**Background**

A toy brand that sells online wants a battery-driven robot dachshund for children from three years up. The dog drives and turns on the floor, makes its long body longer and shorter, sings, lights its eyes and answers a touch under the chin. It obeys a remote control shaped like a ball. The brand fears breakage in the post, and returns after a child has pushed, pulled or leaned on the toy.

**Goals**

- Drive at 0.2 m/s or more on a hard floor, and turn round inside a circle of 1.1 m.
- Lengthen and shorten by at least 35 mm on command, and hold any length.
- Let a child turn the head at least 20 degrees to each side; it stays where it is set.
- Play for 0.6 h on one charge.
- Take fourteen commands from the ball at 5 m, from the front and both sides.

**Constraints**

- 100,000 sets a year.
- Dog at its longest: at most 360 mm long, 135 mm wide and 185 mm high. Ball: at most 85 mm in any direction. Both together, with cells: under 650 g.
- The dog's supply is 3.7 V, to suit the USB charging lead that the brand puts in the box.
- A child leans on the middle of the back with 100 N.
- Switched off, the dog is pushed along the floor, pulled long and squeezed short by hand without damage.
- EN 71-1 and EN IEC 62115 apply. Whatever sticks out stays on under a pull of 90 N. Battery compartments open only with a tool, and leave no loose fastener. The changing body offers no gap that closes on a finger.
- Use is indoors, among fluff and hair.
- The maker is a plastics moulder. Moulds should open straight, with few side slides, and assembly is by hand.

## Design

**What a child does to a long body**

The hardest cases come from hands, not from driving. With the axles 222 mm apart, 100 N on the middle of the back puts 50 N on each axle and bends the spine with 50 × 111 = 5.6 N m. A child also pushes the dog while it is off, and pulls or squeezes a body whose length a motor holds. Driving is light work: the dog weighs about 5 N, and rolling on carpet may take 1 N.

**Turning without dragging the rear**

Driving the two front wheels at different speeds steers without a linkage. On a rigid body it fails. With 2.5 N on each axle, soft tyres at a friction of 0.9 and 33.5 mm from the middle give about 75 mN m. Skidding hard rear wheels sideways takes 0.2 × 2.5 × 222 = 111 mN m.

So the spine has a free upright hinge 63 mm behind the front axle, and the rear wheels trail. It swings 30 degrees each way, until the beam's side meets the cheeks of the yoke. The front axle's middle then runs on a radius of (63 cos 30° + 159) / sin 30° = 427 mm. The rear wheels are bare acetal, so that they slip easily if the front tries to turn tighter.

**A spine that slides**

Two steel rods are the obvious slide. At 3 mm they would see 5,550 / 5.3 = 1,050 MPa. At 5 mm they would hold, but weigh 44 g and still need a rack. One moulded acetal beam carries both the bending and the teeth. It is an I of 10 × 10.5 mm with 2.8 mm flanges and a 2.4 mm web. Its section modulus of 170 mm³ gives 5,550 / 170 = 33 MPa, about half of acetal's yield.

The beam runs in a sleeve that is part of the rear gear case, with 0.25 mm of play a side and about 69 mm of overlap at the longest. Its fork is pinned to an ABS yoke, whose tenon stands between two cross walls of the lower chest. Those walls take the bending; two screws only hold the yoke down.

**Moving it, and letting go**

A lead screw would hold the length, but it locks at the last step, so a clutch that slips when a child pulls would have to go into its nut. Instead, a single-start worm drives 34 teeth, then 10 drive 52: 176.8 to 1. A 12-tooth pinion then runs on the rack. The worm's lead angle is under 5 degrees, so it holds. Behind it sits a detent clutch that slips at about 30 N either way, an estimate to be tested.

The motor's 0.7 mN m gives 0.7 × 176.8 / 4.8 = 26 N before losses, and about 7 N after a worm train of some 27 % efficiency. The soft bellows should need about 2 N. Even at the driver's current limit the motor gives only 11 N, so it never slips the clutch. Two end switches close 2.5 mm before the stops, which leaves 40 mm of the 45 mm stroke.

**Wheels that may be pushed**

A worm at the wheels would be compact, but a pushed toy would skid its tyres or strip teeth. Each front wheel therefore has four spur stages, 2.8³ × 4 = 87.8 to 1, which turn backward. At 90 % a stage, 0.7 mN m becomes 40 mN m, or 2.2 N at the tyre. The motor then runs at about 10,500 rpm and the 36 mm wheel at 120 rpm.

The gears step outward, so that the last one fits in the dome beside its wheel and no axle crosses the belly. A pushed motor generates about 13 V for each m/s, so a 5.6 V Zener diode clamps the supply rail.

**Covering the gap**

Overlapping hard shells would shear a finger. A bellows with thirty folds, 73 mm across and 0.5 mm thick, hides the spine and keeps fluff out. It is blown from soft PVC. Rings inside its cuffs trap it in the shells, and their clips hold the wires.

Fourteen folds would cover the spine too, but they would take a fingertip. At the longest their crests stand 10.6 mm apart, and a full turn opens them further. Reckoned as an even beam, the bellows bends 2.66 times as sharply beside the chest as on average, which stretches its outside there by 2.66 × 0.524 × 36.3 / 143 = 35 %. Between crests 2.8 mm thick that leaves 10.6 × 1.35 - 2.8 = 11.5 mm. Thirty folds with crests of 1.8 mm leave 4.8 × 1.35 - 1.8 = 4.7 mm, just under a 5 mm rod. They are 4.3 mm deep instead of 5.4, but more of them share the stroke, so they need about (5.4 / 4.3)³ × 13 / 29 = 0.9 times the force.

**A head that stays put**

The head's hollow post passes through the top of the chest. A retainer squeezes a 3 mm foam ring by 30 % against the ceiling, and ribs stop the turn at 25 degrees. A motor would add mass and one more thing to force.

**Things that stick out**

Ears and legs have oblong bosses caught in the shells' seams, so they cannot turn. A 9 mm washer head bridges each 6.4 mm opening from inside. The TPE tail has a neck with two flats and a 4 × 16 mm screw.

**The ball**

Coin cells would make a smaller ball, but they cannot feed bursts of 0.5 A and are dangerous if swallowed. Two AAA cells in a 52 mm holder, a round board and the keys fill a 75 mm ball with a flat to stand on. Fourteen keys press one silicone mat. Six infrared emitters look out through patches where the shell is thinned to 1 mm.

**Making 100,000 a year**

At this volume nearly everything is injection moulded. Shells, legs and cases are ABS, with walls of 1.5 to 2 mm. Gears, beam and wheels are acetal, the worm is PA6, the eye lenses are polycarbonate, and tyres and tail are TPE. Hips, ears, neck and cuffs open half into each shell, and there the mould's halves shut on faces that lean 4 degrees. That saves slides, which remain only in a few pieces, such as the lower chest and rump for their axle holes. Pins and axles are cut from steel wire.

**Bought parts and wires**

The three motors are one type, size 130. One 14500 lithium cell of 600 mAh feeds them. Speaker, switches, infrared receivers, screws and clips are also bought. Supply, stretch motor and end switches send eight wires through the bellows, in waves that give slack. Five wires rise through the neck, with an 80 mm loop so that they can be plugged in while the chest is open.

**Building and opening it**

The gearbox, stretch unit, head, legs and ball are built first. The stretch unit drops into the lower rump, the lower chest comes up under its yoke, the yoke and main board are screwed down, and the leads plugged in. Legs go into the open seams, then the upper shells close them. All body screws come from below. The door screws are captive M2.5 in brass inserts.

**Check against the brief**

- Speed: met, 0.23 m/s at 3.7 V against 0.2; near the end of a charge, at 3 V, it is to be tested.
- Turning circle: the geometry gives 0.98 m over the legs. Whether the tyres bend the bellows that far is to be tested. The dog cannot spin on the spot.
- Stretch: met, 40 mm between switches, 39 mm with their tolerance; the worm holds the length.
- Head: 25 degrees, met; its friction is to be tested.
- Play: 0.6 Ah / 0.9 A = 0.67 h, to be tested.
- Remote: fourteen keys, met. The 5 m range through white plastic is to be tested. Three receivers face up and to the front's two sides; none faces back.
- Song, eyes and chin: speaker, lenses and touch foil are drawn; loudness, brightness and touch are to be tested.
- Size: met, about 325 × 117 × 164 mm, and 75.5 mm for the ball over its keys, against 360 × 135 × 185 and 85 mm.
- Mass: met on an estimate of 585 g against 650 g.
- Supply: met, a 3.7 V cell, but to charge it an adult must unscrew the door and unplug the cell. The brand must say whether its lead fits the cell's plug.
- 100 N on the back: 33 MPa in the beam; yoke, shells and axles are to be tested.
- Pushing and forcing by hand: to be tested.
- 90 N pull: to be tested.
- Doors: met; each has two screws that need a screwdriver, and clips keep them on the door.
- Finger gap: not shown. The sum gives at most 4.7 mm between crests, at the longest and on the outside of a full turn, but 0.3 mm is little to spare on an assumed even bend. If a blown sample takes the rod, the waist must swing less. The folds are also soft, and the motor can close them with up to 11 N: whether a finger can push them apart and be squeezed is to be tested before release. So are their force, which must stay within the motor's 7 N, and whether folds this close can be blown without thin crests. If a finger is squeezed, the stretch motor's current limit must come down.
- EN 71-1, EN IEC 62115, and fluff and hair at the wheels: to be tested.
- Breakage in the post: open; the box isn't in the model yet, and must be designed and drop-tested with the toy inside.
- Volume, straight moulds and hand assembly: slides are few, but the many small pieces, with 47 tapping screws a set, make for much handwork. Its time must be worked out before 100,000 sets a year can be promised.

design.py (build123d, millimetres) builds the pieces and their assembly, and ends with product, the parts list, where each made piece names the folder of its shop programs. Part 1 of 4:

FILE: design.py
"""Robot dachshund with a stretching body, and its ball remote. The dog looks along -Y; +X is its left."""

import functools
import math
from bisect import bisect
from itertools import accumulate

from build123d import *


# ---- Moulding and fastening
WALL = 1.8  # body shells
THIN = 1.5  # limbs, gear cases and ribs
DRAFT, PIN_DRAFT = 0.7, 0.6  # ribs, posts and pockets; holes
SHELL_DRAFT = 1.2
SHUT_DRAFT = 4  # openings in a side wall, where the mould's halves shut on each other
GATE_ROOM = 0.6  # free in front of a gate, for its vestige
INSIDE_R, ROOT_ROUNDING = 0.8, 0.4  # inside corners: where two walls meet; at ribs, and where a mating part comes close
LONG_SCREW, SHORT_SCREW = 2.6, 2.2  # tapping screws
PILOT = {LONG_SCREW: 2.1, SHORT_SCREW: 1.8}
CLEAR = {LONG_SCREW: 2.8, SHORT_SCREW: 2.4}
POST = {LONG_SCREW: 5.2, SHORT_SCREW: 4.4}
RECESS = {LONG_SCREW: 5.4, SHORT_SCREW: 4.7}  # room for a head
WELL_WALL = 1.3
WELL_FLOOR = 2.4
SPIGOT_D, SPIGOT_H = 4.0, 0.9  # a post's end nests in the well that it meets
KEY_BOSS = (17, 6.2)  # oblong boss of a leg or an ear, caught in a seam: along the seam, across it
PEG_D = 2.4
PLAY, GRIP = 0.1, 0.045  # a side, in a slip fit and in a press fit
DOOR_SCREW, DOOR_THREAD, DOOR_NECK, DOOR_HEAD = 2.5, 3, (1.9, 5), (4.5, 1.8)  # captive M2.5: thread's length; neck and head as across, long
DOOR_CLIP = (1.9, 4.5, 0.5)  # DIN 6799 1.9 as groove, outside, thick: on the neck, it keeps the screw on its door
INSERT_D, INSERT_L, INSERT_SHOULDER = 3.5, 4, 3.5  # brass insert M2.5 x 4, set from inside so that the screw draws it against the shoulder

# ---- Skeleton
SPINE_Z = 52  # axis of the bellows, and the seam of chest and rump
REAR_HIP = 216  # behind the front hips
FRONT_AXLE, REAR_AXLE = -3, 3  # from their hips
STRETCH = (-43, 2)
NECK_Y, NECK_TURN = 2, 25
WHEEL_D, WHEEL_X, WHEEL_W = 36, 30, 7
AXLE_Z = WHEEL_D / 2

# ---- Skins: control rows of (y, half width, bottom, top, widest line, fullness above, fullness below)
HEAD_WALL = 2.0
HEAD_SEAM = (NECK_Y, 45, 84, 164, 123, 2.2, 2.9)


def seam_row(step):
    """The head's section a step from its seam, smaller by the draft."""
    y, half, low, high, *rest = HEAD_SEAM
    lean = abs(step) * math.tan(math.radians(SHELL_DRAFT))
    return (y + step, half - lean, low + lean, high - lean, *rest)


FACE = ((-68, 0, 124, 124, 124, 2.2, 2.3), (-68, 14, 113, 135, 124, 2.2, 2.4), (-56, 33, 99, 137, 122, 2.2, 2.7), (-42, 37, 90, 137, 122, 2.2, 2.9),
        (-34, 39, 86, 152, 122, 2.2, 2.9), (-16, 44, 85, 161, 123, 2.2, 2.9), seam_row(-8), HEAD_SEAM)
SKULL = (HEAD_SEAM, seam_row(13), (28, 37, 91, 156, 124, 2.2, 2.5), (37, 19, 107, 142, 125, 2.1, 2.1), (37, 0, 125, 125, 125, 2.1, 2.1))
CHEST = ((-39, 0, 52, 52, 52, 2.3, 2.6), (-39, 28, 33, 74, 52, 2.4, 2.8), (-22, 39, 21, 88, 52, 2.4, 2.8), (0, 41, 23, 90, 52, 2.4, 2.8),
         (20, 42, 22, 90, 52, 2.4, 2.8), (31, 32, 20, 84, 52, 2, 2))
RUMP = ((-44, 32, 20, 84, 52, 2, 2), (-31, 34, 22, 89, 52, 2, 2.2), (-14, 39, 23, 97, 52, 2.3, 2.6), (6, 41, 24, 99, 52, 2.4, 2.7),
        (25, 38, 28, 94, 52, 2.4, 2.7), (36, 22, 43, 80, 66, 2.4, 2.6), (36, 0, 67, 67, 67, 2.3, 2.4))
# Half bodies: control rows of (place along, one edge, other edge, back plane, crown, fullness)
LEG = ((12, -9, 14, 0, 16, 2.5), (36, -18, 18, 0, 20, 2.5), (60, -18, 17, 0, 19, 2.5), (70, -8, 10, 0, 9, 2.4), (70, 1, 1, 0, 0, 2.3))
PAW = ((-23, 11, 11, 0, 0, 2.4), (-23, 6, 16, 0, 14, 2.4), (-12, 4, 23, 0, 19, 2.5), (8, 3, 23, 0, 18, 2.4), (18, 8, 24, 0, 13, 2.5), (18, 16, 16, 0, 0, 2.5))
EAR = ((83, 0, 0, 47.5, 47.5, 2.3), (83, -15, 15, 47.5, 53, 2.3), (87, -21.5, 21.5, 47.5, 56, 2.3), (108, -22, 22, 47.5, 58, 2.2), (134, -15, 15, 47.5, 59.5, 2.2),
       (148, -9, 9, 43, 49.5, 2.2), (148, 0, 0, 43, 43, 2.2))
POD = ((1.2, 0, 0, 0, 0, 2.2), (1.2, -9, 9, 0, 9, 2.2), (9, -16.6, 16.6, 0, 15.6, 2.2), (20, -16.9, 16.9, 0, 15.9, 2.2), (38, -17.2, 17.2, 0, 16.2, 2.2))

# ---- Head
HEAD_FLOOR = 87
HEAD_JOINTS = ((16, -7, 154.4), (-16, -7, 154.4), (28, -26, 101), (-28, -26, 101))  # where a post meets a screw's well
VISOR_PROUD, VISOR_SUNK, HEAD_CENTRE = 0.7, 0.6, (0, -8, 112)
VISOR_BROW = ((0, -44.5, 138.6), (16, -44.5, 137.2), (28, -44.7, 133.2), (34.5, -44.5, 128), (37.4, -40.5, 122.4), (38.7, -37, 119.4), (40, -32, 118), (42.5, -25, 117.4))  # half of its lower edge
VISOR_BACK = ((-24.5, 165), (-24.5, 150.5), (-26.3, 147.2), (-24.2, 143.9), (-19.5, 141.8), (-20, 136), (-22.5, 127), (-25.4, 121.4), (-30, 118.6), (-38, 117.4))  # y, z of its rear edge
EYE_X, EYE_Z, EYE_TILT = 18.7, 144.6, 16
DOT_PITCH, DOT_SIZE = (3.1, 2.15), (2.5, 1.55)  # the visor's holes leave webs of 0.6 that the melt fills
DOT_Y, DOT_STEP = -26, -2.2  # the top row's pins start here, and each lower row's a step further forward
EYE_DOTS = (".#####.", "#######", "#####.#", "#####.#", ".#####.")
EYE_WINDOW = (22.4, 11.6, 3.5)  # wide, high, corner
EYE_LAND_Y = -25.2  # the lip over each window ends bluntly here, under the visor
EYE_BOARD_Y, EYE_BOARD = -22, (52, 22, 6)  # its front face; wide, high, corner
EYE_BOARD_Z, LENS_Y, LENS_WALL = 137.5, EYE_BOARD_Y - 1.5, 1.3
EYE_POSTS = ((4.4, 145), (-4.4, 145))
NOSE = ((-71.5, 0, 127, 127, 127, 2.4, 1.9), (-71.5, 7, 122, 131, 127.5, 2.4, 1.9), (-70, 12.5, 119.8, 133.4, 128.5, 2.5, 1.8), (-66, 14.2, 119.5, 134.5, 129, 2.5, 1.8),
        (-60, 14.5, 119.3, 135, 129, 2.5, 1.8))
NOSE_Z = 128
NOSE_LAND = ((0, -61.2, 135), 30)  # a point on the land that blunts the muzzle's lip over the nose, and its lean
MOUTH_Z, MOUTH_W, MOUTH_DEPTH = (95, 121), 1.2, 0.5  # groove from the chin up to the nose
CROWN_Y, CROWN_SIZE, CROWN_Z = -10, (8, 7), 159
PANE_FLANGE, PANE_DROP, SHELF_T = 1.2, 2.3, 1.2  # each window's flange; the room to lift the crown's pane into its hole
FOIL_Y, FOIL_SIZE, FOIL_T = -46, 20, 0.1
FOIL_TAB = (5, -38, 91)
EAR_Z, EAR_PEG_Z, EAR_BACK_T, EAR_BOSS_X = 124, 98, 2.2, 42.7
EAR_X = EAR[0][3]
EAR_FLUTE, LEG_FLUTE, FLUTE_DEPTH = (0, 114, 137, 3), (1, 40, 61, 5.5), 0.4  # oblong recesses: middle, from, to, wide

# ---- Neck
CHEST_TOP = 84.5
COLLAR_D, COLLAR_Y, COLLAR_PEGS = 49, 1, ((18, -4), (-18, -4))
NECK_D, NECK_FLANGE_D = 22, 29
NECK_SLOT = (13, 6, 1.5)  # long, wide, corner: passes the head's plug of 11.8 x 4.5
NECK_RIB = (2.4, 13.5)  # thick, reach
NECK_SCREWS = ((0, 7.2), (0, -7.2))
NECK_GATE_X = (NECK_D + NECK_SLOT[0]) / 4
FOAM_RING, FOAM_SQUEEZE = (28, 35, 3), 0.3  # bore, outside, thick; its friction keeps the head where it is set
NECK_FOOT = CHEST_TOP - WALL - FOAM_RING[2] * (1 - FOAM_SQUEEZE)
NECK_FLANGE_Z = HEAD_FLOOR + HEAD_WALL + 0.2
RETAINER_D, RETAINER_T = 37, 2.4

# ---- Chest and rump
FLANK_X, FLANK_KNEE, FLANK_LEAN = 37.8, 58, 10  # the flat behind each leg leans in above the knee
ARCH_X, ARCH_HALF, ARCH_TOP, ARCH_R = 29.4, 19.4, 37, 15  # wheel arch
POD_X = 30.5
SHELL_GATE_Y = 13  # the gates of chest and rump lie on the seam behind the left legs, this far from the hip toward the waist
CREASE = 0.4  # bib and back lie this far below the flanks
CHEST_CREASE = ((-23, 18), (-27, 34), (-28.5, 50), (-25, 63), (-16, 73), (-2, 78), (15, 76), (33, 69.5))  # y, z
RUMP_CREASE = ((-46, 67.5), (-25, 76), (-3, 82), (12, 78.5), (24, 72), (38, 71))
CHEST_JOINTS = ((22, -27.5, 61), (-22, -27.5, 61), (29.6, 21.5, 60), (-29.6, 21.5, 60))  # where a post meets a screw's well
RUMP_JOINTS = ((28.2, -25, 58), (-28.2, -25, 58), (23, 25, 68), (-23, 25, 68))
WINDOW_AT, WINDOW_TURN, WINDOW_SIZE, WINDOW_DEPTH = (32, -29), 44, (9.5, 8.5), 2.2
RECEIVER_AT = (1.2, WINDOW_SIZE[1] / 2, -1.6)  # behind a chest window: toward the flank, up, outward
SPEAKER_Z, GRILLE_D, GRILLE_PITCH = 27, 2.6, 4.4
SWITCH_Y, SWITCH_Z = 20.5, 24.2  # the face of the belly switch
CRADLE_X = 11.5  # ribs that carry the gear case and the yoke
MAIN_BOARD, MAIN_BOARD_Y, MAIN_BOARD_Z, BOARD_T = (48, 46), -1.3, 66, 1.6  # it stands on the lower chest, and is plugged in while that lies open
MAIN_POSTS = ((20, -21.2), (-20, -21.2), (20, 18.5), (-20, 18.5))
BAY_W, BAY_Y, BAY_TOP = 17, (-30.5, 22.1), 46.3  # for a 14500 cell
DOOR_Y, DOOR_SCREWS = (-38, 29.8), ((-34, 27.5), (25.8, 39.5))  # y and seat height of each screw
DOOR_CORNER = 0.3  # in the steps, which the door's wells all but fill
CELL_D, CELL_L = 14.2, 52
LEAD_HOLE, LEAD_WINDOW = (5.9, -33.7), (5, 8.4, 10)  # wide and long at its foot, high: passes the harness's socket of 6 x 4.4
PLUG_SIZE, PLUG_AT = (6, 13, 4.4), (2, -21.5, 28.2)  # the cell's plug and socket lie in a cradle on the door
SEAM_LAND = (31, 27, 61, 66)  # blunts the rim where the rump's seam rises: from y, half width, z at its ends and in the middle
INNER_LAND_DROP = 1.2  # the land on the upper rump's inner edge lies this much lower
TAIL_Y, TAIL_SEAT, TAIL_NECK = 12.5, 93, 8
TAIL = ((TAIL_SEAT, 5.2, 7.3, 17.7, TAIL_Y), (99, 5.2, 10.4, 22.6, 16.5), (107, 6, 16.6, 29.4, 23), (114, 7, 16.4, 30.8, 23.6), (121, 7.2, 14.6, 29.4, 22),
        (124, 3.6, 18.2, 25.4, 21.8), (124, 0, 21.8, 21.8, 21.8))  # control rows of z, half width, front, rear, middle
TAIL_LEAN = 28
TAIL_SCREW, TRUSS_HEAD = (4, 16), (9.4, 2.5, 0.4)  # tapping screw JIS B 1122 in the tail's hollow; its head as across, high, rim
TAIL_SCREW_Z = 2.5  # where that head bears, along the tail's own axis
TAIL_BOSS_D, TAIL_BOSS_L = 10.8, 8  # round the tail's neck, under the seat

# ---- Bellows
FOLDS, CREST_R, ROOT_R, BELLOWS_WALL = 30, 38, 31, 0.5  # so many that a 5 mm rod stays out, even at the longest and on the outside of a full turn
CUFF_R, LIP_R, CUFF_L, RING_SPIGOT = 26, 28.5, WALL + 0.3, 3.6
RING_NOTCH, CLIP_X, CLIP_SLOT = 1.8, (17.6, 23), 1  # each ring's key and the two clips that nip the wires
CREST_ROUND, ROOT_ROUND = 0.9, 0.5  # the crests just clear each other at the shortest, on the inside of a full turn
BELLOWS_Y = (CHEST[-1][0], REAR_HIP + RUMP[0][0])

# ---- Legs; their own X runs rearward, Y up and Z outward from the plate
PLATE_T = 1.8
LEG_X = FLANK_X + PLAY + PLATE_T
ANKLE, ANKLE_R = (2.3, 36.5), 21  # the arc where leg and paw meet
LEG_PEG, PAW_SCREW, PAW_SEAT = (1, 30), (-13, 13), 2.6
HIP_END = FLANK_X - WALL - PLAY

# ---- Wheels
TYRE_T, RIM_BEAD, TREAD_ROUND = 2.6, 0.9, 1.6
HUB_R, WEB_T = 3.3, 1.6
TYRE_STRETCH = 0.4  # its free bore lies this far inside the rim, and so it grips
AXLE_D, AXLE_L, AXLE_X = 3, 15, 21.6
AXLE_POINT, KNURL_BORE, FRONT_AXLE_HOLE, REAR_AXLE_HOLE, REAR_BEARING_X = 0.3, AXLE_D - 0.08, 3.8, 3.2, 22.6
REAR_AXLE_L, REAR_BEARING_T = 17, 1.6
REAR_AXLE_X = AXLE_X + AXLE_L - REAR_AXLE_L
AXLE_CLIP, GROOVE_W = (2.3, 6, 0.6), 0.7  # DIN 6799 2.3 as groove, outside, thick: it keeps a rear axle in, behind the inner bearing
GROOVE_X = REAR_BEARING_X - REAR_BEARING_T / 2 - 0.15 - GROOVE_W

# ---- Bought units
MOTOR_D, MOTOR_FLATS, MOTOR_L, MOTOR_CAP, MOTOR_TABS = 20.1, 15.1, 25, 5, 3  # size 130
MOTOR_SHAFT, MOTOR_SHAFT_L, MOTOR_BOSS, MOTOR_BOSS_H, MOTOR_TAB_X = 2, 9, 6.1, 1.6, 6.6
SPEAKER_D = 28  # outside diameter
SPEAKER_H = 5  # depth over all
SPEAKER_RIM = 2  # width of the gasket on the rim
SPEAKER_RIM_H = 0.6  # gasket thickness
SPEAKER_TRAY = 2.6  # basket depth, rim to floor
SPEAKER_FLOOR = 22  # diameter of the basket's floor
SPEAKER_CUP = 13.5  # magnet cup diameter
SPEAKER_VENT = 2.2  # vents in the floor
END_SWITCH_SIZE, END_SWITCH_PITCH, END_SWITCH_HOLE = (10, 9, 5.8), 6.5, 2  # detector switch as wide, long, thick; its mounting holes
END_TAB_X, END_TAB_L = 2.5, 3
PLUNGER_D, PLUNGER_OUT, PLUNGER_TRAVEL, PLUNGER_TRIP = 2.2, 5, 4.5, 1.5  # the contact closes at the trip, give or take 0.5
SWITCH_SIZE, SWITCH_LEVER, SWITCH_TRAVEL = (12.7, 6.9, 8), (4, 3, 4), 4  # slide switch: body and lever as long, wide, high
SWITCH_PIN_PITCH, SWITCH_PIN_L = 4.7, 3.2
RECEIVER_SIZE = (5, 6, 3.4)
HOLDER_SIZE, HOLDER_PITCH, AAA_D, AAA_L = (24.5, 52, 12), 11.5, 10.3, 44.3
HOLDER_AXIS, HOLDER_TAGS = 6.7, ((5.75, 23.5), (-5.75, 23.5))  # plus under the button, minus under the spring

# ---- Front gear case; its own X runs rearward from the axle, Y up and Z outward from the middle
MODULE, SHIFT, BACKLASH = 0.5, 0.35, 0.05
PINION_TEETH, WHEEL_TEETH, OUTPUT_TEETH = 10, 28, 40
WHEEL_FACE, PINION_FACE, GEAR_STEP, FIRST_GEAR = 1.8, 2.4, 2.1, 16.7
PIN_D, PIN_BORE, PIN_SEAT, PIN_L, PIN_Z, PIN_POINT = 2, 2.12, 2.1, 11, 15.35, 0.2
CASE_FLOOR, CASE_RIM, COVER_T = 14.4, 25.4, 1.9
MOTOR_AT = (8.6, 45)
MOTOR_BOX = (36, 24, 5.5)  # long, high, corner
GEAR_BOX = ((-8, 26.7), (8, 26.7), (15.5, 34), (15.5, 55.5), (-15.5, 55.5), (-15.5, 32))
COVER_SCREWS = ((-12.3, 52.3), (12.2, 40.4))
CASE_LUG = (4.2, 59)
TONGUE = (18.6, 20.4)
JOURNALS, JOURNAL_PLAY = (3.6, 6), 0.16  # of the output gear, in the tongue and in the cover; greased
TONGUE_RIB_Y = 3  # a rib each side of the small journal, whose end carries the vestige of the gate


def polar(origin, reach, angle):
    return (origin[0] + reach * math.cos(math.radians(angle)), origin[1] + reach * math.sin(math.radians(angle)))


def bearing(start, end):
    return math.degrees(math.atan2(end[1] - start[1], end[0] - start[0]))


STAGE = MODULE * (PINION_TEETH + WHEEL_TEETH) / 2
THIRD_AT = polar((0, AXLE_Z), MODULE * (PINION_TEETH + OUTPUT_TEETH) / 2, 80)
SECOND_AT = polar(THIRD_AT, STAGE, 140)
FIRST_AT = polar(SECOND_AT, STAGE, bearing(SECOND_AT, MOTOR_AT) + math.degrees(math.acos(math.dist(SECOND_AT, MOTOR_AT) / 2 / STAGE)))
GEARS_AT = (FIRST_AT, SECOND_AT, THIRD_AT)
OUTPUT_Z = FIRST_GEAR + 3 * GEAR_STEP

# ---- Waist: an upright hinge inside the bellows, so that the rear wheels trail through a turn and need not skid
WAIST_Y, WAIST_TURN = 60, 30
YOKE_Z, YOKE_HALF, YOKE_WALL, POCKET_CORNER = (48, 62), 9.4, 2, 1.2
YOKE_SCREWS, YOKE_EAR_T, TENON_SHOULDER = ((12.4, SWITCH_Y), (-12.4, SWITCH_Y)), 3, 0.8
TENON_L, MORTISE_WALL, TENON_NOTCH = 7.4, 1.4, (7, 7)  # the notch, wide and high, passes the switch's lead
CHEEK_X, CHEEK_FLARE, CHEEK_FACE = 13, (26, 8), (12.5, 3)  # the yoke widens between these distances before the pin, and meets the beam's side between these behind it
KNUCKLE_D, KNUCKLE_BORE, WAIST_PIN_HEAD = 9, AXLE_D + 0.15, (5, 1.2)
FORK_T, FORK_GAP, FORK_THROAT, FORK_L = 3, 0.2, 5.5, 20
FORK_Z = (YOKE_Z[0] - FORK_GAP - FORK_T, YOKE_Z[1] + FORK_GAP + FORK_T)

# ---- Stretch drive; the case's own X runs rearward from the rear hip, Y up and Z to the dog's left
BEAM_W, BEAM_FOOT, BEAM_TOP, BEAM_END = 10, 49.5, 60, REAR_HIP - 18.5
BEAM_FLANGE, BEAM_WEB, BEAM_RIB, BEAM_RIBS = 2.8, 2.4, 2, 5
SLIDE_PLAY = 0.25
BEAM_RAMP = (2, 0.7)  # long, deep: beside the rack, it leads the beam's end back under the sleeve's roof behind the pinion
RACK_MODULE, RACK_TEETH, RACK_SHIFT, RACK_FACE = 0.8, 12, 0.3, 4.8
LUG_Y, LUG_T, LUG_H, LUG_REACH = -30, 3.6, 6, 12
SLEEVE, SLEEVE_HALF, SLEEVE_Z = (-90, 26.3), 6.8, (BAY_TOP + THIN, 63.7)
HOUSING_HALF = 11.7
KEEL, KEEL_HALF, KEEL_H, FENCE_L = (-16, 12), 9.6, 2.2, 4  # a wing on each half of the case lies between two blocks on the roof of the bay
WORM_WHEEL_TEETH, CLUTCH_TEETH, WORM_D, WORM_TILT = 34, 52, 6, 21
WORM_REACH, WORM_GAP, WORM_L, WORM_TURNS = 10.5, 2.2, 12, 5  # the motor's front from the mesh and from the worm
WORM_FACE, WORM_ROOM = 2.6, WORM_L + 3
CLUTCH_Z, CLUTCH_R, DETENTS, DETENT_FLANK, DETENT_DEPTH = (5.5, 8.3), 10.4, 18, 25, 0.5  # a flank rises this many degrees from the tangent
ARM_R, ARM_SPAN, TIP_R, TIP_PRELOAD = (8.5, 10.1), 60, 1.3, 0.04  # the clutch's arms reach this many degrees from their spoke, and end in a round nose
PINION_GATE_R = 3.5
CLUTCH_TOP, WORM_WHEEL_TOP = CLUTCH_Z[1] + 1.3, CLUTCH_Z[1] + 0.9
RACK_LINE = BEAM_TOP + 1.25 * RACK_MODULE
PINION_AT = (-26, RACK_LINE + RACK_MODULE * (RACK_TEETH / 2 + RACK_SHIFT))
WORM_WHEEL_AT = polar(PINION_AT, MODULE * (PINION_TEETH + CLUTCH_TEETH) / 2, 27)
WORM_AT = polar(WORM_WHEEL_AT, (MODULE * WORM_WHEEL_TEETH + WORM_D) / 2, 90 - WORM_TILT)
STRETCH_MOTOR_AT = polar(WORM_AT, WORM_REACH, -WORM_TILT)
STRETCH_SCREWS = {(-84, 66.2): -90, (-60, 45.3): 90, (-21.5, 83.6): -105, (28.8, 56): 180}  # each on an ear, with the way to its root
STRETCH_PIN = (-8, 20)  # from, length
STRETCH_PADS = ((-28, 83), (20, 84.5))  # the rump's ribs bear on these
LIMIT_Z, OVERTRAVEL = SPINE_Z + LUG_H / 2, 2.5  # an end switch closes this far before the stop; the braked motor runs on 0.7
LIMIT_REACH = END_SWITCH_SIZE[1] / 2 + PLUNGER_OUT - PLUNGER_TRIP - OVERTRAVEL
LIMITS_Y = (LUG_Y - STRETCH[1] - LIMIT_REACH, LUG_Y + LUG_T - STRETCH[0] + LIMIT_REACH)
LIMITS_PRESSED = (PLUNGER_TRIP + OVERTRAVEL - STRETCH[1], 0)

# ---- Sockets that open at a board's edge: the edge, the place along it, the poles, the series
# JST PH (2 A) and XH (3 A); Molex PicoBlade (1 A) for the speaker alone, whose lead so fits no motor's socket
SOCKETS = {"PH": (2, 6.25, 2.5), "XH": (2.5, 9.2, 3), "PicoBlade": (1.25, 4.45, 1.9)}  # pitch, from the pins to the mouth, height of the wires
WIRE_D, THIN_WIRE_D, CRIMP_REACH = 1.1, 0.8, 6.25  # 24 and 28 AWG; a wire ends in its crimp at most this far before the socket's pins
MAIN_SOCKETS = {"supply": ("rear", 12, 2, "XH"), "switch": ("rear", 2, 3, "XH"), "stretch motor": ("rear", -8, 2, "PH"), "end switches": ("right", 8, 4, "PH"),
                "left motor": ("left", 6, 2, "PH"), "right motor": ("front", 11.5, 2, "PH"), "head": ("front", 0, 5, "PH"), "speaker": ("front", -11.5, 2, "PicoBlade"),
                "left receiver": ("left", -11, 3, "PH"), "right receiver": ("right", -11, 3, "PH")}
EYE_SOCKETS = {"head": (0, 5), "crown receiver": (-13, 3)}  # PH, along its lower edge
FOIL_PAD = (12, -9)

# ---- Ball; its own Z points out of the middle keys and Y up
BALL_R, BALL_FLAT = 37.5, 32.5
BALL_AT, BALL_TURN = (3, -182), -12
DISC_R, PADS, KEY_GAP, KEY_PROUD, KEY_TRAVEL = 13.3, 5, 0.25, 0.5, 0.6
PAD = ((13.8, 7), (18.8, 11.2), (27, 7.2), (27.9, 0))  # corners of half a pad; its inner edge follows the disc
PAD_IN_R = 15.6
CENTRE_STEM, OUTER_STEM, STEM_D, STEM_DRAFT = (5.2, 5.2), (21, 4.7), 2.6, 2.2
BALL_BOARD_R, BALL_BOARD_FLAT, BALL_BOARD_Z = 33.6, 30.2, 8
MAT_R, MAT_T, DOME_D, DOME_H = 26.4, 1, 7.6, 3.4
PILL_D, PILL_T = 2.5, 0.5  # carbon contact under each dome
EMITTERS, EMITTER_R = (25, 58, 115, 180, 232, 325), 27.8  # they look outward from the board's rim, all round the keys
EMITTER_WALL, EMITTER_PATCH = 1, (8, 11)  # the shell is thinned from inside before each, so that its infrared passes; wide, high
BALL_POST_R, BALL_SCREWS, BALL_RESTS = 29.6, (0, 144, 216), (72, 288)
BALL_BAY, BALL_BAY_Z, BALL_DOOR_X, BALL_DOOR_SEAT = (25.4, 53), -8.5, 17, -26
BALL_PADS = ((1.8, 29.5), (-1.8, 29.5))  # for the holder's wires: plus, minus
MAT_Z, KEY_FOOT_R = BALL_BOARD_Z + BOARD_T, BALL_R - WALL - 1.2

LENGTHWISE = Plane((0, 0, 0), x_dir=(0, 1, 0), z_dir=(0, 0, 1))
UP, DOWN, FORWARD, REARWARD = (0, 0, 1), (0, 0, -1), (0, -1, 0), (0, 1, 0)
ON_BASE = (Align.CENTER, Align.CENTER, Align.MIN)


# ======== Sculpted bodies


def blend(rows, t):
    """The row at t (0 to 1) on the smooth curve that the control rows span."""
    spans = len(rows) - 3
    knots, k = [0, 0, 0, *range(spans + 1), spans, spans, spans], min(int(t * spans), spans - 1)
    points = list(rows[k:k + 4])
    for level in (1, 2, 3):
        for j in range(3, level - 1, -1):
            share = (t * spans - knots[k + j]) / (knots[k + j + 4 - level] - knots[k + j])
            points[j] = [a + (b - a) * share for a, b in zip(points[j - 1], points[j])]
    return points[3]


def read_off(curve, place):
    """The value of a curve of (place, value) at a place."""
    k = min(max(bisect(curve, (place,)), 1), len(curve) - 1)
    (a, p), (b, q) = curve[k - 1], curve[k]
    return p + (q - p) * (place - a) / (b - a)


@functools.cache
def stations(rows, wall=0.0, open_ends=False, count=24):
    """Evenly spaced sections (x, y0, y1, z0, z1, mid, n above, n below) of a body, a wall inside its skin."""
    fine = [blend(rows, k / 800) for k in range(801)]
    run = [0, *accumulate(math.hypot(b[0] - a[0], max(abs(b[i] - a[i]) for i in range(1, 5))) for a, b in zip(fine, fine[1:]))]
    tips = [end[1] == end[2] for end in (rows[0], rows[-1])]
    first, last = 1.6 * tips[0], run[-1] - 1.6 * tips[1]
    chosen = [list(fine[min(bisect(run, first + (last - first) * k / (count - 1) - 1e-9), 800)]) for k in range(count)]
    if not wall:
        return chosen
    start, end = [-1 if open_ends and not tip else wall for tip in tips]
    x0, x1 = rows[0][0], rows[-1][0]
    for row in chosen:
        row[0] = x0 + start + (row[0] - x0) * (x1 - x0 - start - end) / (x1 - x0)
    for i, way in ((1, -1), (2, 1), (3, -1), (4, 1)):
        if all(row[i] == row[5] for row in rows):  # the flat back of a half body
            continue
        curve = []
        for a, b, c in zip([fine[0], *fine], fine, [*fine[1:], fine[-1]]):
            step = math.hypot(c[0] - a[0], c[i] - a[i])
            point = (b[0] + way * wall * (c[i] - a[i]) / step, b[i] - way * wall * (c[0] - a[0]) / step)
            if not curve or point[0] > curve[-1][0]:
                curve.append(point)
        for row in chosen:
            row[i] = read_off(curve, row[0])
    return chosen


def section(x, y0, y1, z0, z1, mid, above, below, slope=0.0, side=0):
    """The outline across X at x: y0 to y1 wide at height mid, z0 to z1 high. Both halves lean in from mid by slope, the draft."""
    y, half, edges = (y0 + y1) / 2, (y1 - y0) / 2, []
    for way, high, power in ((1, z1 - mid, above), (-1, z0 - mid, below)):
        if side == -way:
            edges.append(Edge.make_line((x, y1, mid), (x, y0, mid)))
            continue
        lean = min(slope * abs(high), 0.6 * half)
        turns = [k * math.pi / 200 for k in range(201)]
        rise = [abs(math.sin(t)) ** (2 / power) if 0 < k < 200 else 0 for k, t in enumerate(turns)]
        fine = [(x, y + (half - lean * r) * math.copysign(abs(math.cos(t)) ** (2 / power), math.cos(t)), mid + high * r) for t, r in zip(turns, rise)]
        run = [0, *accumulate(math.dist(a, b) for a, b in zip(fine, fine[1:]))]
        spots = [(bisect(run, s := run[-1] * k / 12) - 1, s) for k in range(1, 12)]
        inner = [[a + (b - a) * (s - run[i]) / (run[i + 1] - run[i]) for a, b in zip(fine[i], fine[i + 1])] for i, s in spots]
        ways = [Vector(0, -lean, end * high).normalized() * (run[-1] / 12) for end in (1, -1)]
        edges.append(Edge.make_spline([Vector(p) for p in (fine[0], *inner, fine[-1])], ways, parameters=list(range(13)), scale=False))
    return Wire(edges)


def lofted(rows, wall, side, open_ends, at, draft):
    """A smooth solid through the stations. side: only what lies above (1) or below (-1) the widest line; a room then reaches a little past it."""
    seam = [(r[0], r[5]) for r in stations(rows)]
    line = lambda r: side * min(side * r[5], side * read_off(seam, r[0])) - 0.5 * side if side and wall else r[5]
    rows = [(*r[:5], line(r), *r[6:]) for r in stations(rows, wall, open_ends)]
    near = zip([rows[0], *rows], [*rows[1:], rows[-1]])
    steep = [min(math.hypot(1, (b[2] - a[2]) / (b[0] - a[0])), 4) for a, b in near]
    return Solid.make_loft([at * section(*r, math.tan(math.radians(draft)) * s, side) for r, s in zip(rows, steep)])


def centred(rows):
    return tuple((y, -half, half, *rest) for y, half, *rest in rows)


def backed(rows, way=1):
    return tuple((x, *sorted((way * a, way * b)), back, crown, back, n, n) for x, a, b, back, crown, n in rows)


@functools.cache
def cup(rows, wall=0.0):
    """A head shell's or the nose's body, drawn along Y and open at its wide end."""
    return lofted(centred(rows), wall, 0, True, LENGTHWISE, 0)


@functools.cache
def trunk(rows, wall=0.0, side=0, open_end=False):
    """The body of chest or rump, with an end wall toward the bellows."""
    return lofted(centred(rows), wall, side, open_end, LENGTHWISE, SHELL_DRAFT)


@functools.cache
def limb(rows, wall=0.0):
    """A half body that rises along +Z from its back; the paw runs along X, the others along Y."""
    if rows is PAW:
        return lofted(backed(rows), wall, 1, True, Plane.XY, SHELL_DRAFT)
    return lofted(backed(rows, -1), wall, 1, True, LENGTHWISE, SHELL_DRAFT if rows is not POD else 0)


# ======== Moulded features


def peg(at, way, d, length, draft=DRAFT):
    """A round post or hole, d across at its start, that grows along way by the draft."""
    plane = Plane(at, z_dir=way)
    return Solid.make_cone(d / 2, d / 2 + length * math.tan(math.radians(draft)), length, plane) if draft else Solid.make_cylinder(d / 2, length, plane)


def slab(plane, wide, high, length, corner=0, draft=DRAFT):
    """A rib or pocket, wide by high on the plane, that grows along the plane's normal by the draft."""
    grown = length * math.tan(math.radians(draft))
    with BuildPart() as block:
        with BuildSketch(plane.offset(length)):
            RectangleRounded(wide + 2 * grown, high + 2 * grown, corner + grown) if corner else Rectangle(wide + 2 * grown, high + 2 * grown)
        extrude(amount=-length, taper=draft)
    return block.part


def facing(at, way):
    """A plane at a point whose X is the product's X, or its Y where the plane itself faces along X."""
    return Plane(at, x_dir=(0, 1, 0) if Vector(way).X else (1, 0, 0), z_dir=way)


def eased(room, way, r=INSIDE_R, corners=False):
    """A room or pocket with the edges of its floor rounded, and if asked its upright corners; the floor lies that way."""
    mouth, *_, floor = room.faces().filter_by(GeomType.PLANE).sort_by(Axis((0, 0, 0), way))
    return room.fillet(r, room.edges() - mouth.edges() if corners else floor.edges())


def pilot(at, way, screw, depth):
    return peg(at, way, PILOT[screw], depth, -PIN_DRAFT)


def post(at, way, screw=LONG_SCREW, length=32):
    """A screw post, from its tip toward the wall that carries it."""
    return peg(at, way, POST[screw], length) - pilot(at, way, screw, length)


def socket(at, way):
    """Takes a locating peg."""
    return peg(at, way, POST[LONG_SCREW], 25) - peg(at, way, PEG_D + PLAY, 25, -PIN_DRAFT)


def spigot(at, way):
    return peg(at, way, SPIGOT_D, SPIGOT_H, -5) - peg(at, way, PILOT[LONG_SCREW], SPIGOT_H, 0)


def well(at, way, screw=LONG_SCREW, length=45):
    """The tube round a sunk screw, from the joint toward the outside."""
    return peg(at, way, RECESS[screw] + 2 * WELL_WALL, length)


def well_recess(at, way, screw=LONG_SCREW, floor=WELL_FLOOR):
    return peg(Vector(at) + Vector(way) * floor, way, RECESS[screw], 60)


def well_holes(at, way):
    return [well_recess(at, way), peg(at, way, CLEAR[LONG_SCREW], WELL_FLOOR, 0), peg(at, way, SPIGOT_D + 2 * PLAY, SPIGOT_H + PLAY, -5)]


def insert_post(seat):
    """Stands on the inside of a door's seat."""
    high = INSERT_SHOULDER + INSERT_L
    return peg(Vector(seat) + (0, 0, high), DOWN, 2 * INSERT_D, high - THIN / 2)


def insert_holes(seat):
    """Room for the screw's clip, for its thread, and for the insert."""
    return [peg(seat, UP, DOOR_CLIP[1] + 4 * PLAY, DOOR_CLIP[2] + PLAY, 0), peg(seat, UP, DOOR_SCREW + 2 * PLAY, INSERT_SHOULDER, 0),
            peg(Vector(seat) + (0, 0, INSERT_SHOULDER), UP, INSERT_D, INSERT_L, 0)]


def door_holes(seat):
    return [well_recess(seat, DOWN, SHORT_SCREW, THIN), peg(seat, DOWN, DOOR_SCREW + 2 * PLAY, THIN, 0)]


def flute(plane, middle, low, high, wide):
    """An oblong along the plane's Y, from the plane far outward."""
    with BuildPart() as oblong:
        with BuildSketch(plane):
            with Locations((middle, (low + high) / 2)):
                SlotOverall(high - low, wide, rotation=90)
        extrude(amount=70)
    return oblong.part


def clipped(features, body):
    """What lies of each feature inside a body."""
    return [solid for feature in features for solid in (feature & body).solids()]


def half_space(at, normal):
    """All that lies on the side of a plane to which its normal points."""
    return Solid.make_box(400, 400, 200, Plane(at, z_dir=normal).shift_origin(at)).moved(Location(Plane(at, z_dir=normal).from_local_coords((-200, -200, 0)) - Vector(at)))


def tilted(main, lean, angle):
    """A direction turned from main toward lean."""
    return Vector(main) * math.cos(math.radians(angle)) + Vector(lean) * math.sin(math.radians(angle))


# ======== Head


def head_body(rows, wall=0.0):
    """Face or skull, flat underneath where the neck enters."""
    away = FORWARD if rows is FACE else REARWARD
    return cup(rows, wall) - half_space((0, NECK_Y, HEAD_FLOOR + wall), tilted(DOWN, away, DRAFT))


def head_notches(away):
    """The seam's openings for the neck post with its key ribs, and for the ears."""
    neck = peg((0, NECK_Y, HEAD_FLOOR - 2), UP, NECK_D + 2 * PLAY, 8, 0) - half_space((0, NECK_Y, HEAD_FLOOR - 1.2), tilted(DOWN, away, SHUT_DRAFT))
    keys = Pos(0, NECK_Y, HEAD_FLOOR + 2) * Solid.make_box(2 * NECK_RIB[1] + 0.4, NECK_RIB[0] + 0.2, 8, Plane((-NECK_RIB[1] - 0.2, -NECK_RIB[0] / 2 - PLAY, -4)))
    ears = slab(facing((0, NECK_Y + away[1] * (KEY_BOSS[1] / 2 + PLAY), EAR_Z), Vector(away) * -1), 100, KEY_BOSS[0] + 2 * PLAY, 5, draft=SHUT_DRAFT)
    return [neck, keys, ears]


def brow():
    return [*((-x, y, z) for x, y, z in VISOR_BROW[:0:-1]), *VISOR_BROW]


def over_brow(line):
    """The face of all that lies above a brow line."""
    (_, low), wide, high = line[0], 3 * line[-1][0], max(z for _, z in line) + 90
    with BuildSketch() as face:
        with BuildLine():
            Spline(line)
            Polyline(line[-1], (wide, low), (wide, high), (-wide, high), (-wide, low), line[0])
        make_face()
    return face.sketch


def behind_visor(margin=0.0):
    """What lies behind the visor's rear edge, seen from the side."""
    edge = [(y + margin, z) for y, z in VISOR_BACK]
    with BuildPart() as zone:
        with BuildSketch(Plane.YZ):
            with BuildLine():
                Line(edge[:2])
                Spline(edge[1:5])
                Spline(edge[4:])
                Polyline(edge[-1], (edge[-1][0], 90), (0, 90), (0, 250), (edge[0][0], 250), edge[0])
            make_face()
        extrude(amount=70, both=True)
    return zone.part


@functools.cache
def visor_zone(margin=0.0):
    """The visor's outline, drafted toward the front."""
    with BuildPart() as zone:
        for y, drop in ((-14, margin), (-62, margin + 48 * math.tan(math.radians(SHELL_DRAFT)))):
            with BuildSketch(Plane.XZ.offset(-y)):
                add(over_brow([(x * (1 - drop / 45), z + 0.5 - drop * (1 - abs(x) / 90)) for x, _, z in brow()]))
        loft(ruled=True)
        add(behind_visor(margin), mode=Mode.SUBTRACT)
    return zone.part


def brow_land():
    """Rays from the head's centre through the brow: they blunt the visor's lower edge."""
    _, middle, level = HEAD_CENTRE
    with BuildPart() as fan:
        for reach in (6, 50):
            with BuildSketch(Plane((0, middle - reach, level), x_dir=(1, 0, 0), z_dir=FORWARD)):
                add(over_brow([(x * reach / (middle - y), (z - level) * reach / (middle - y)) for x, y, z in brow()]))
        loft(ruled=True)
    return fan.part


def eye_plane(side, y):
    """Looks forward from an eye's middle; the rows of dots droop outward."""
    return Plane((side * EYE_X, y, EYE_Z), x_dir=tilted((1, 0, 0), DOWN, side * EYE_TILT), z_dir=FORWARD)


def eye_room(side, margin=0.0):
    """The shaft behind an eye, from the board out through the face."""
    wide, high, corner = EYE_WINDOW
    return slab(eye_plane(side, -50).reverse(), wide + 2 * margin, high + 2 * margin, 50 + EYE_BOARD_Y, corner + margin)


def eye_land(side):
    """What lies in front of the land on the lip over an eye's window."""
    wide, high, corner = EYE_WINDOW
    plane = eye_plane(side, EYE_LAND_Y)
    return slab(plane.shift_origin(plane.from_local_coords((0, high / 2 + 1))), wide - 2 * corner, 3, 5, draft=SHUT_DRAFT) & visor_zone(PLAY)


def eye_dots(side, margin=0.0):
    with BuildPart() as dots:
        for row, line in enumerate(EYE_DOTS):
            with BuildSketch(eye_plane(side, DOT_Y + row * DOT_STEP)):
                with Locations([((col - 3) * DOT_PITCH[0], (2 - row) * DOT_PITCH[1]) for col, mark in enumerate(line) if mark == "#"]):
                    SlotOverall(DOT_SIZE[0] + 2 * margin, DOT_SIZE[1] + 2 * margin)
            extrude(amount=10, taper=PIN_DRAFT)
    return dots.part


def nose_socket(margin):
    y, half, low, high, *rest = NOSE[-1]
    ends = ((y + max(margin - PLAY, 0), margin), (y - 14, margin + (0.18 if margin <= PLAY else 0.5)))
    return Solid.make_loft([LENGTHWISE * section(x, -half - m, half + m, low - m, high + m, *rest) for x, m in ends], ruled=True)


def crown_hole():
    return slab(facing((0, CROWN_Y, CROWN_Z - 1), UP), CROWN_SIZE[0] + PLAY, CROWN_SIZE[1] + PLAY, 25, 1.25, 0)


def crown_shelf():
    """A channel under the crown's window, open to the rear: the receiver slides in on its floor, and props the pane."""
    def along(wide, low, draft):
        return slab(facing((0, CROWN_Y + CROWN_SIZE[1] / 2, low + 6), FORWARD), wide, 12, 24, draft=draft)

    floor, wide = CROWN_Z - RECEIVER_SIZE[2] - PLAY, CROWN_SIZE[0] + 2 * PANE_FLANGE + 4 * PLAY
    rooms = [along(RECEIVER_SIZE[0] + 3 * PLAY, floor, -0.55), along(wide, CROWN_Z - PANE_DROP - 2 * PLAY, -0.55)]
    return along(wide + 2 * SHELF_T, floor - SHELF_T, 0.55).cut(*rooms)


def gate_grooves():
    """Room for the gates of the nose and the lenses, which lie at their lowest points."""
    wide, high, corner = EYE_WINDOW
    nose = facing((0, NOSE[-1][0], NOSE[-1][2]), FORWARD)
    corners = [eye_plane(side, LENS_Y - 1.6).from_local_coords((side * (wide / 2 - corner), corner - high / 2)) for side in (1, -1)]
    return [slab(nose, 1.8, 2 * GATE_ROOM, 10, 0.3), *(slab(facing(at - (0, 0, corner + 0.2), REARWARD), 2, 2 * GATE_ROOM, 4, 0.3) for at in corners)]


def make_face_shell():
    inside = head_body(FACE, HEAD_WALL / 2)
    with BuildPart() as shell:
        add(head_body(FACE))
        add(head_body(FACE, HEAD_WALL), mode=Mode.SUBTRACT)
        add(clipped([post(at, FORWARD) for at in HEAD_JOINTS], inside))
        add([spigot(at, REARWARD) for at in HEAD_JOINTS])
        add(clipped([post((x, EYE_BOARD_Y, z), FORWARD, SHORT_SCREW) for x, z in EYE_POSTS], inside))
        wide, high, corner = EYE_WINDOW
        add(clipped([slab(eye_plane(side, EYE_BOARD_Y), wide + 3, high + 3, 28, corner + 1.5) for side in (1, -1)], inside))  # light boxes
        add([eye_room(side) for side in (1, -1)], mode=Mode.SUBTRACT)
        add(clipped([nose_socket(THIN + PLAY)], inside))
        add(nose_socket(PLAY), mode=Mode.SUBTRACT)
        add(half_space(NOSE_LAND[0], tilted(FORWARD, UP, NOSE_LAND[1])), mode=Mode.SUBTRACT)
        add(peg((0, NOSE[-1][0], NOSE_Z), REARWARD, CLEAR[LONG_SCREW], 3, 0), mode=Mode.SUBTRACT)
        add(visor_zone(PLAY) - cup(FACE, VISOR_SUNK + PLAY), mode=Mode.SUBTRACT)
        add([eye_land(side) for side in (1, -1)], mode=Mode.SUBTRACT)
        add(flute(Plane.XZ.offset(30), 0, *MOUTH_Z, MOUTH_W) - cup(FACE, MOUTH_DEPTH), mode=Mode.SUBTRACT)
        add(clipped([crown_shelf()], inside))
        add(gate_grooves(), mode=Mode.SUBTRACT)
        add([crown_hole(), *head_notches(FORWARD)], mode=Mode.SUBTRACT)
    return shell.part


def make_skull_shell():
    with BuildPart() as shell:
        add(head_body(SKULL))
        add(head_body(SKULL, HEAD_WALL), mode=Mode.SUBTRACT)
        add(clipped([well(at, REARWARD, length=60) for at in HEAD_JOINTS], head_body(SKULL, HEAD_WALL / 2) + half_space((0, NECK_Y - 0.5, 0), FORWARD)))
        add([hole for at in HEAD_JOINTS for hole in well_holes(at, REARWARD)], mode=Mode.SUBTRACT)
        add(head_notches(REARWARD), mode=Mode.SUBTRACT)
    return shell.part


def make_visor():
    with BuildPart() as visor:
        add(visor_zone() & cup(FACE, -VISOR_PROUD))
        add(cup(FACE, VISOR_SUNK), mode=Mode.SUBTRACT)
        add(brow_land(), mode=Mode.INTERSECT)
        add([eye_dots(side) for side in (1, -1)], mode=Mode.SUBTRACT)
    return visor.part


def eye_lens(side):
    """An amber light guide: a cap over the lamps, with a stud in each hole of the visor."""
    with BuildPart() as lens:
        add(eye_room(side, -0.15) & cup(FACE, VISOR_SUNK + PLAY))
        add(eye_dots(side, -PLAY) & cup(FACE, -VISOR_PROUD - 0.05))
        add(half_space((0, LENS_Y, 0), REARWARD), mode=Mode.SUBTRACT)
        add(eye_room(side, -0.15 - LENS_WALL) & cup(FACE, VISOR_SUNK + PLAY + LENS_WALL), mode=Mode.SUBTRACT)
    return lens.part


def make_left_eye_lens():
    return eye_lens(1)


def make_right_eye_lens():
    return eye_lens(-1)


def make_nose():
    with BuildPart() as nose:
        add(cup(NOSE))
        add(cup(NOSE, THIN), mode=Mode.SUBTRACT)
        add(clipped([post((0, NOSE[-1][0], NOSE_Z), FORWARD)], cup(NOSE, THIN / 2)))
    return nose.part


def make_crown_window():
    """A pane with a flange each side, under the wall."""
    wide, long = CROWN_SIZE
    with BuildPart() as window:
        add(slab(facing((0, CROWN_Y, CROWN_Z), UP), wide, long, 6, 1.2, -0.55) & cup(FACE))
        add(slab(facing((0, CROWN_Y + (long / 2 + 1) / 2, CROWN_Z), UP), wide + 2 * PANE_FLANGE, long / 2 + 1, 6, draft=-0.55) & cup(FACE, HEAD_WALL + PLAY / 2))
    return window.part


def make_touch_foil():
    with BuildPart() as foil:
        add(Pos(0, FOIL_Y, 98) * Solid.make_box(FOIL_SIZE, FOIL_SIZE, 20, Plane((-FOIL_SIZE / 2, -FOIL_SIZE / 2, -12))) & cup(FACE, HEAD_WALL + 0.08))
        add(cup(FACE, HEAD_WALL + 0.08 + FOIL_T), mode=Mode.SUBTRACT)
    return foil.part


def key_boss(plane, length, cored):
    """The oblong boss of a leg or an ear, from its end toward the plate that carries it, with a pocket each side of the screw."""
    long, wide = (size - 0.1 for size in KEY_BOSS)
    pockets = [slab(plane.shift_origin(plane.from_local_coords((way * (long / 2 - THIN - 1.8), 0))), 3.6, wide - 2 * THIN, cored, 0.6, -DRAFT) for way in (1, -1)]
    return slab(plane, long, wide, length, 1).cut(*pockets)


def make_ear_shell():
    """Its own X runs fore and aft, Y up and Z outward from the head's middle."""
    with BuildPart() as ear:
        add(limb(EAR))
        add(limb(EAR, THIN), mode=Mode.SUBTRACT)
        add(flute(Plane.XY.offset(EAR_X + 2), *EAR_FLUTE) - limb(EAR, FLUTE_DEPTH), mode=Mode.SUBTRACT)
        add(clipped([post((0, EAR_Z, EAR_X), UP), socket((0, EAR_PEG_Z, EAR_X), UP)], limb(EAR, THIN / 2)))
    return ear.part


@functools.cache
def ear_back_body():
    rows = [(*r[:3], r[5] - min(EAR_BACK_T, (r[2] - r[1]) * 0.4), r[5], r[5], 4, 4) for r in stations(backed(EAR, -1))]
    return Solid.make_loft([LENGTHWISE * section(*r, 0.1, -1) for r in rows])


def make_ear_back():
    with BuildPart() as back:
        add(ear_back_body())
        add(key_boss(facing((0, EAR_Z, EAR_BOSS_X), UP).rotated((0, 0, 90)), 3.2, 1.6))
        add(peg((0, EAR_PEG_Z, EAR_X - 1), UP, PEG_D, 4, -2))
        add(peg((0, EAR_Z, EAR_BOSS_X), UP, CLEAR[LONG_SCREW], 8, 0), mode=Mode.SUBTRACT)
    return back.part


# ======== Neck


def make_collar():
    with BuildPart() as collar:
        add(peg((0, COLLAR_Y, HEAD_FLOOR), DOWN, COLLAR_D, HEAD_FLOOR - CHEST_TOP, 3))
        fillet(collar.edges().group_by(Axis.Z)[-1], 0.8)
        add([peg((x, y, CHEST_TOP), DOWN, PEG_D, WALL, -2) for x, y in COLLAR_PEGS])
        with BuildSketch(Plane((0, NECK_Y, CHEST_TOP))):  # the bore, with a slot for each stop rib
            Circle(NECK_RIB[1] + 0.4)
            for turn in (0, 180):
                with Locations(Rot(0, 0, turn)):
                    nose = NECK_RIB[0] / 2 / math.cos(math.radians(NECK_TURN))
                    Polygon((0, nose), polar((0, nose), 30, NECK_TURN), polar((0, nose), 30, 180 - NECK_TURN), align=None, mode=Mode.SUBTRACT)
            Circle(NECK_D / 2 + 0.15)
        extrude(amount=HEAD_FLOOR - CHEST_TOP, mode=Mode.SUBTRACT)
    return collar.part

def make_neck_post():
    flange = NECK_FLANGE_Z
    with BuildPart() as neck:
        add(peg((0, 0, flange), DOWN, NECK_D, flange - NECK_FOOT, -0.6))
        add(peg((0, 0, flange), UP, NECK_FLANGE_D, WALL, 0))
        fillet(neck.edges().filter_by(GeomType.CIRCLE).group_by(Axis.Z)[1].sort_by(SortBy.RADIUS)[0], ROOT_ROUNDING)
        add(slab(facing((0, 0, CHEST_TOP + 0.3), UP), 2 * NECK_RIB[1] - 0.1, NECK_RIB[0] - 0.1, flange - CHEST_TOP - 0.3, draft=0.6))
        add(eased(peg((0, 0, NECK_FOOT + THIN), UP, NECK_D - 2 * THIN - 0.2, 12), DOWN), mode=Mode.SUBTRACT)
        add([peg((x, y, flange), DOWN, POST[LONG_SCREW], flange - NECK_FOOT - 1) for x, y in NECK_SCREWS])
        add([pilot((x, y, NECK_FOOT), UP, LONG_SCREW, 12) for x, y in NECK_SCREWS], mode=Mode.SUBTRACT)
        with BuildSketch(Plane.XY.offset(NECK_FOOT)):
            RectangleRounded(*NECK_SLOT)
        extrude(amount=THIN, mode=Mode.SUBTRACT)
    return neck.part


def make_neck_retainer():
    with BuildPart() as plate:
        Cylinder(RETAINER_D / 2, RETAINER_T, align=(Align.CENTER, Align.CENTER, Align.MAX))
        with BuildSketch():  # a rim that centres it on the post, and the foam ring on it
            Circle(FOAM_RING[0] / 2 - 0.2)
            Circle(NECK_D / 2 + PLAY, mode=Mode.SUBTRACT)
        extrude(amount=1, taper=10)
        with BuildSketch():
            RectangleRounded(*NECK_SLOT)
            with Locations(NECK_SCREWS):
                Circle(CLEAR[LONG_SCREW] / 2)
        extrude(amount=-RETAINER_T, mode=Mode.SUBTRACT)
        add([peg((way * NECK_GATE_X, 0, -GATE_ROOM), UP, 2.4, GATE_ROOM, 10) for way in (1, -1)], mode=Mode.SUBTRACT)  # for the post's gate, either way round
    return plate.part


def make_friction_ring():
    """Closed-cell foam rubber, drawn at its free thickness."""
    bore, outside, thick = FOAM_RING
    with BuildPart() as ring:
        Cylinder(outside / 2, thick, align=ON_BASE)
        Hole(bore / 2)
    return ring.part


# ======== Chest and rump


def cuff_end(rows):
    """Where a shell meets the bellows, and the way from there into the shell."""
    return (rows[-1][0], -1) if rows is CHEST else (rows[0][0], 1)


def flats(rows, side, wall=0.0):
    """What the flats behind the legs and the draft of the end wall take off a shell."""
    end, way = cuff_end(rows)
    cuts = [half_space((0, end + way * (wall + 0.02), SPINE_Z), tilted((0, -way, 0), (0, 0, side), 0.55))]
    for way in (1, -1):
        out = (way, 0, 0)
        cuts.append(half_space((way * (FLANK_X - wall), 0, SPINE_Z), tilted(out, (0, 0, side), DRAFT)))
        if side > 0:
            cuts.append(half_space((way * (FLANK_X - wall), 0, FLANK_KNEE), tilted(out, UP, FLANK_LEAN)))
    return cuts


def pod_face(way, wall=0.0):
    return Plane((way * (ARCH_X - wall), 0, AXLE_Z), x_dir=(0, way, 0), z_dir=tilted((way, 0, 0), DOWN, 0.6))


def arches(axle, wall=0.0):
    """The wheel arches, open downward and outward."""
    cuts = []
    for way in (1, -1):
        with BuildPart() as arch:
            with BuildSketch(pod_face(way, wall)) as outline:
                half, top = ARCH_HALF + wall, ARCH_TOP - AXLE_Z + wall
                Polygon((-half - 0.8, -25), (half + 0.8, -25), (half, top), (-half, top), align=None)
                fillet(outline.vertices().group_by(Axis.Y)[-1], ARCH_R + wall)
            extrude(amount=20)
        cuts.append(Pos(0, axle, 0) * arch.part)
    return cuts


def pods(axle, wall=0.0):
    """The domes beside the wheels, which hold the last gears or the rear bearings."""
    domes = []
    for way in (1, -1):
        face = pod_face(way, wall)
        dome = Plane((way * POD_X, 0, 0), x_dir=(0, -way, 0), z_dir=(-way, 0, 0)) * limb(POD, wall)
        dome = (dome - half_space(face.origin, face.z_dir)).solid()
        if wall == WALL:
            dome = dome.fillet(INSIDE_R, dome.faces().filter_by(GeomType.PLANE).sort_by(SortBy.AREA)[-1].edges().filter_by(GeomType.BSPLINE))
        domes.append(Pos(0, axle, 0) * dome)
    return domes


def panel(rows):
    """What lies above a shell's crease, and in front of it."""
    line = CHEST_CREASE if rows is CHEST else RUMP_CREASE
    with BuildPart() as zone:
        with BuildSketch(Plane.YZ):
            with BuildLine():
                Spline(line)
                Polyline(line[-1], (line[-1][0], 110), (-50, 110), (-50, line[0][1]), line[0])
            make_face()
        extrude(amount=50, both=True)
    return zone.part


@functools.cache
def shell_body(rows, side, wall=0.0):
    """A half of chest or rump as a solid, or the room a wall inside it."""
    axle = FRONT_AXLE if rows is CHEST else REAR_AXLE
    with BuildPart() as solid:
        add(trunk(rows, wall, side))
        if not wall and (side > 0 or rows is CHEST):
            add(panel(rows) - trunk(rows, CREASE, side, True), mode=Mode.SUBTRACT)
        for cut in flats(rows, side, wall):
            add(cut, mode=Mode.SUBTRACT)
        if wall == WALL:
            end_wall = solid.faces().filter_by(GeomType.PLANE).sort_by_distance((0, cuff_end(rows)[0], SPINE_Z + side * CUFF_R / 2))[0]
            fillet([edge for edge in end_wall.edges() if side * ((edge @ 0.5).Z - SPINE_Z) > 0], INSIDE_R)
        if side < 0:
            add(arches(axle, wall), mode=Mode.SUBTRACT)
            add(pods(axle, wall))
            if rows is RUMP and not wall:  # these domes carry the rear axles alone
                fillet(solid.edges(Select.NEW).sort_by(SortBy.LENGTH)[-2:], INSIDE_R)
        elif rows is CHEST:
            add(half_space((0, 0, CHEST_TOP - wall), UP), mode=Mode.SUBTRACT)
    return solid.part


def seam_notches(rows, side):
    """The seam's openings for the cuff and the hips."""
    end, way = cuff_end(rows)
    cuff = peg((0, end - 3 * way, SPINE_Z), (0, way, 0), 2 * CUFF_R + PLAY, WALL + 3.5, 0)
    cuff -= half_space((0, end - 2 * way, SPINE_Z), tilted((0, -way, 0), (0, 0, side), SHUT_DRAFT))
    hips = [slab(facing((x, 0, SPINE_Z + side * (KEY_BOSS[1] / 2 + PLAY)), (0, 0, -side)), 8, KEY_BOSS[0] + 2 * PLAY, 5, draft=SHUT_DRAFT) for x in (FLANK_X, -FLANK_X)]
    return [cuff, *hips]


def cuff_ribs(rows):
    """One keeps the cuff ring against the end wall; the other enters its notch, and keeps it from turning."""
    end, way = cuff_end(rows)
    flange = end + way * (CUFF_L + BELLOWS_WALL)
    return [slab(facing((0, flange + way * (THIN + 1), SPINE_Z + CUFF_R - 1), UP), 14, 1.4, 14),
            slab(facing((0, flange + way * (THIN + 0.1), SPINE_Z + CUFF_R + 0.6), UP), RING_NOTCH - 0.4, 2 * THIN - 0.2, 14)]


def window_plane(way):
    """Looks out of a sensor window of the chest, from just inside the wall on the seam."""
    out = tilted((way, 0, 0), FORWARD, WINDOW_TURN)
    return Plane(Vector(way * WINDOW_AT[0], WINDOW_AT[1], SPINE_Z) - out * WINDOW_DEPTH, x_dir=Vector(UP).cross(out), z_dir=out)


def window_shape(margin, depth, foot=0.05):
    half, high = WINDOW_SIZE[0] / 2 + margin, WINDOW_SIZE[1] + margin
    with BuildPart() as shape:
        with BuildSketch(Plane.XY.offset(-depth)) as outline:
            Polygon((-half, foot), (half, foot), (half - 0.5, high), (0.5 - half, high), align=None)
            fillet(outline.vertices().group_by(Axis.Y)[-1], 2 + margin)
        extrude(amount=depth + 6)
    return shape.part


def window_notch(way):
    return window_plane(way) * window_shape(PLAY / 2, 1, -0.5)


def window_skin(wall):
    """The chest, a wall inside its skin, in the left window's frame."""
    return window_plane(1).location.inverse() * trunk(CHEST, wall, 1)


@functools.cache
def make_left_chest_window():
    """A pane with a flange behind the wall."""
    with BuildPart() as pane:
        add(window_shape(0, 3) & window_skin(0))
        add(window_shape(PANE_FLANGE, 4) & window_skin(WALL + PLAY / 2))
        add(window_skin(WALL + PANE_FLANGE), mode=Mode.SUBTRACT)
    return pane.part


def make_right_chest_window():
    with BuildPart() as pane:
        add(make_left_chest_window())
        mirror(about=Plane.YZ, mode=Mode.REPLACE)
    return pane.part


def make_upper_chest():
    case_top = max(z for _, z in GEAR_BOX) + PLAY
    with BuildPart() as shell:
        add(shell_body(CHEST, 1))
        add(shell_body(CHEST, 1, WALL), mode=Mode.SUBTRACT)
        features = [post(at, UP) for at in CHEST_JOINTS]
        for way in (1, -1):  # ribs that hold the gear case down, each with a web to the flank
            features.append(slab(facing((way * (CASE_RIM + 0.7), FRONT_AXLE, case_top), UP), 1.4, 4.6, 35))
            features.append(slab(facing((way * (CASE_RIM + 7.7), FRONT_AXLE, FLANK_KNEE), UP), 14, 1.2, 30))
        add(clipped([*features, *cuff_ribs(CHEST)], shell_body(CHEST, 1, WALL / 2)))
        add([spigot(at, DOWN) for at in CHEST_JOINTS])
        add(peg((0, NECK_Y, CHEST_TOP), DOWN, NECK_D + PLAY, 3, 0), mode=Mode.SUBTRACT)
        add([peg((x, y, CHEST_TOP), DOWN, PEG_D + PLAY, WALL + 0.3, 0) for x, y in COLLAR_PEGS], mode=Mode.SUBTRACT)
        add([window_notch(way) for way in (1, -1)], mode=Mode.SUBTRACT)
        add(seam_notches(CHEST, 1), mode=Mode.SUBTRACT)
    return shell.part


def switch_pocket():
    return slab(facing((0, SWITCH_Y, SWITCH_Z), UP), SWITCH_SIZE[0] + 2 * PLAY, SWITCH_SIZE[1] + 2 * PLAY, 8)


def switch_slot():
    return slab(facing((0, SWITCH_Y, SWITCH_Z), DOWN), SWITCH_LEVER[0] + SWITCH_TRAVEL + 1, SWITCH_LEVER[1] + 1, 8, 0.6)


def axle_holes(axle, d, depth):
    return [peg((way * 45, axle, AXLE_Z), (-way, 0, 0), d, 45 - depth, 0) for way in (1, -1)]
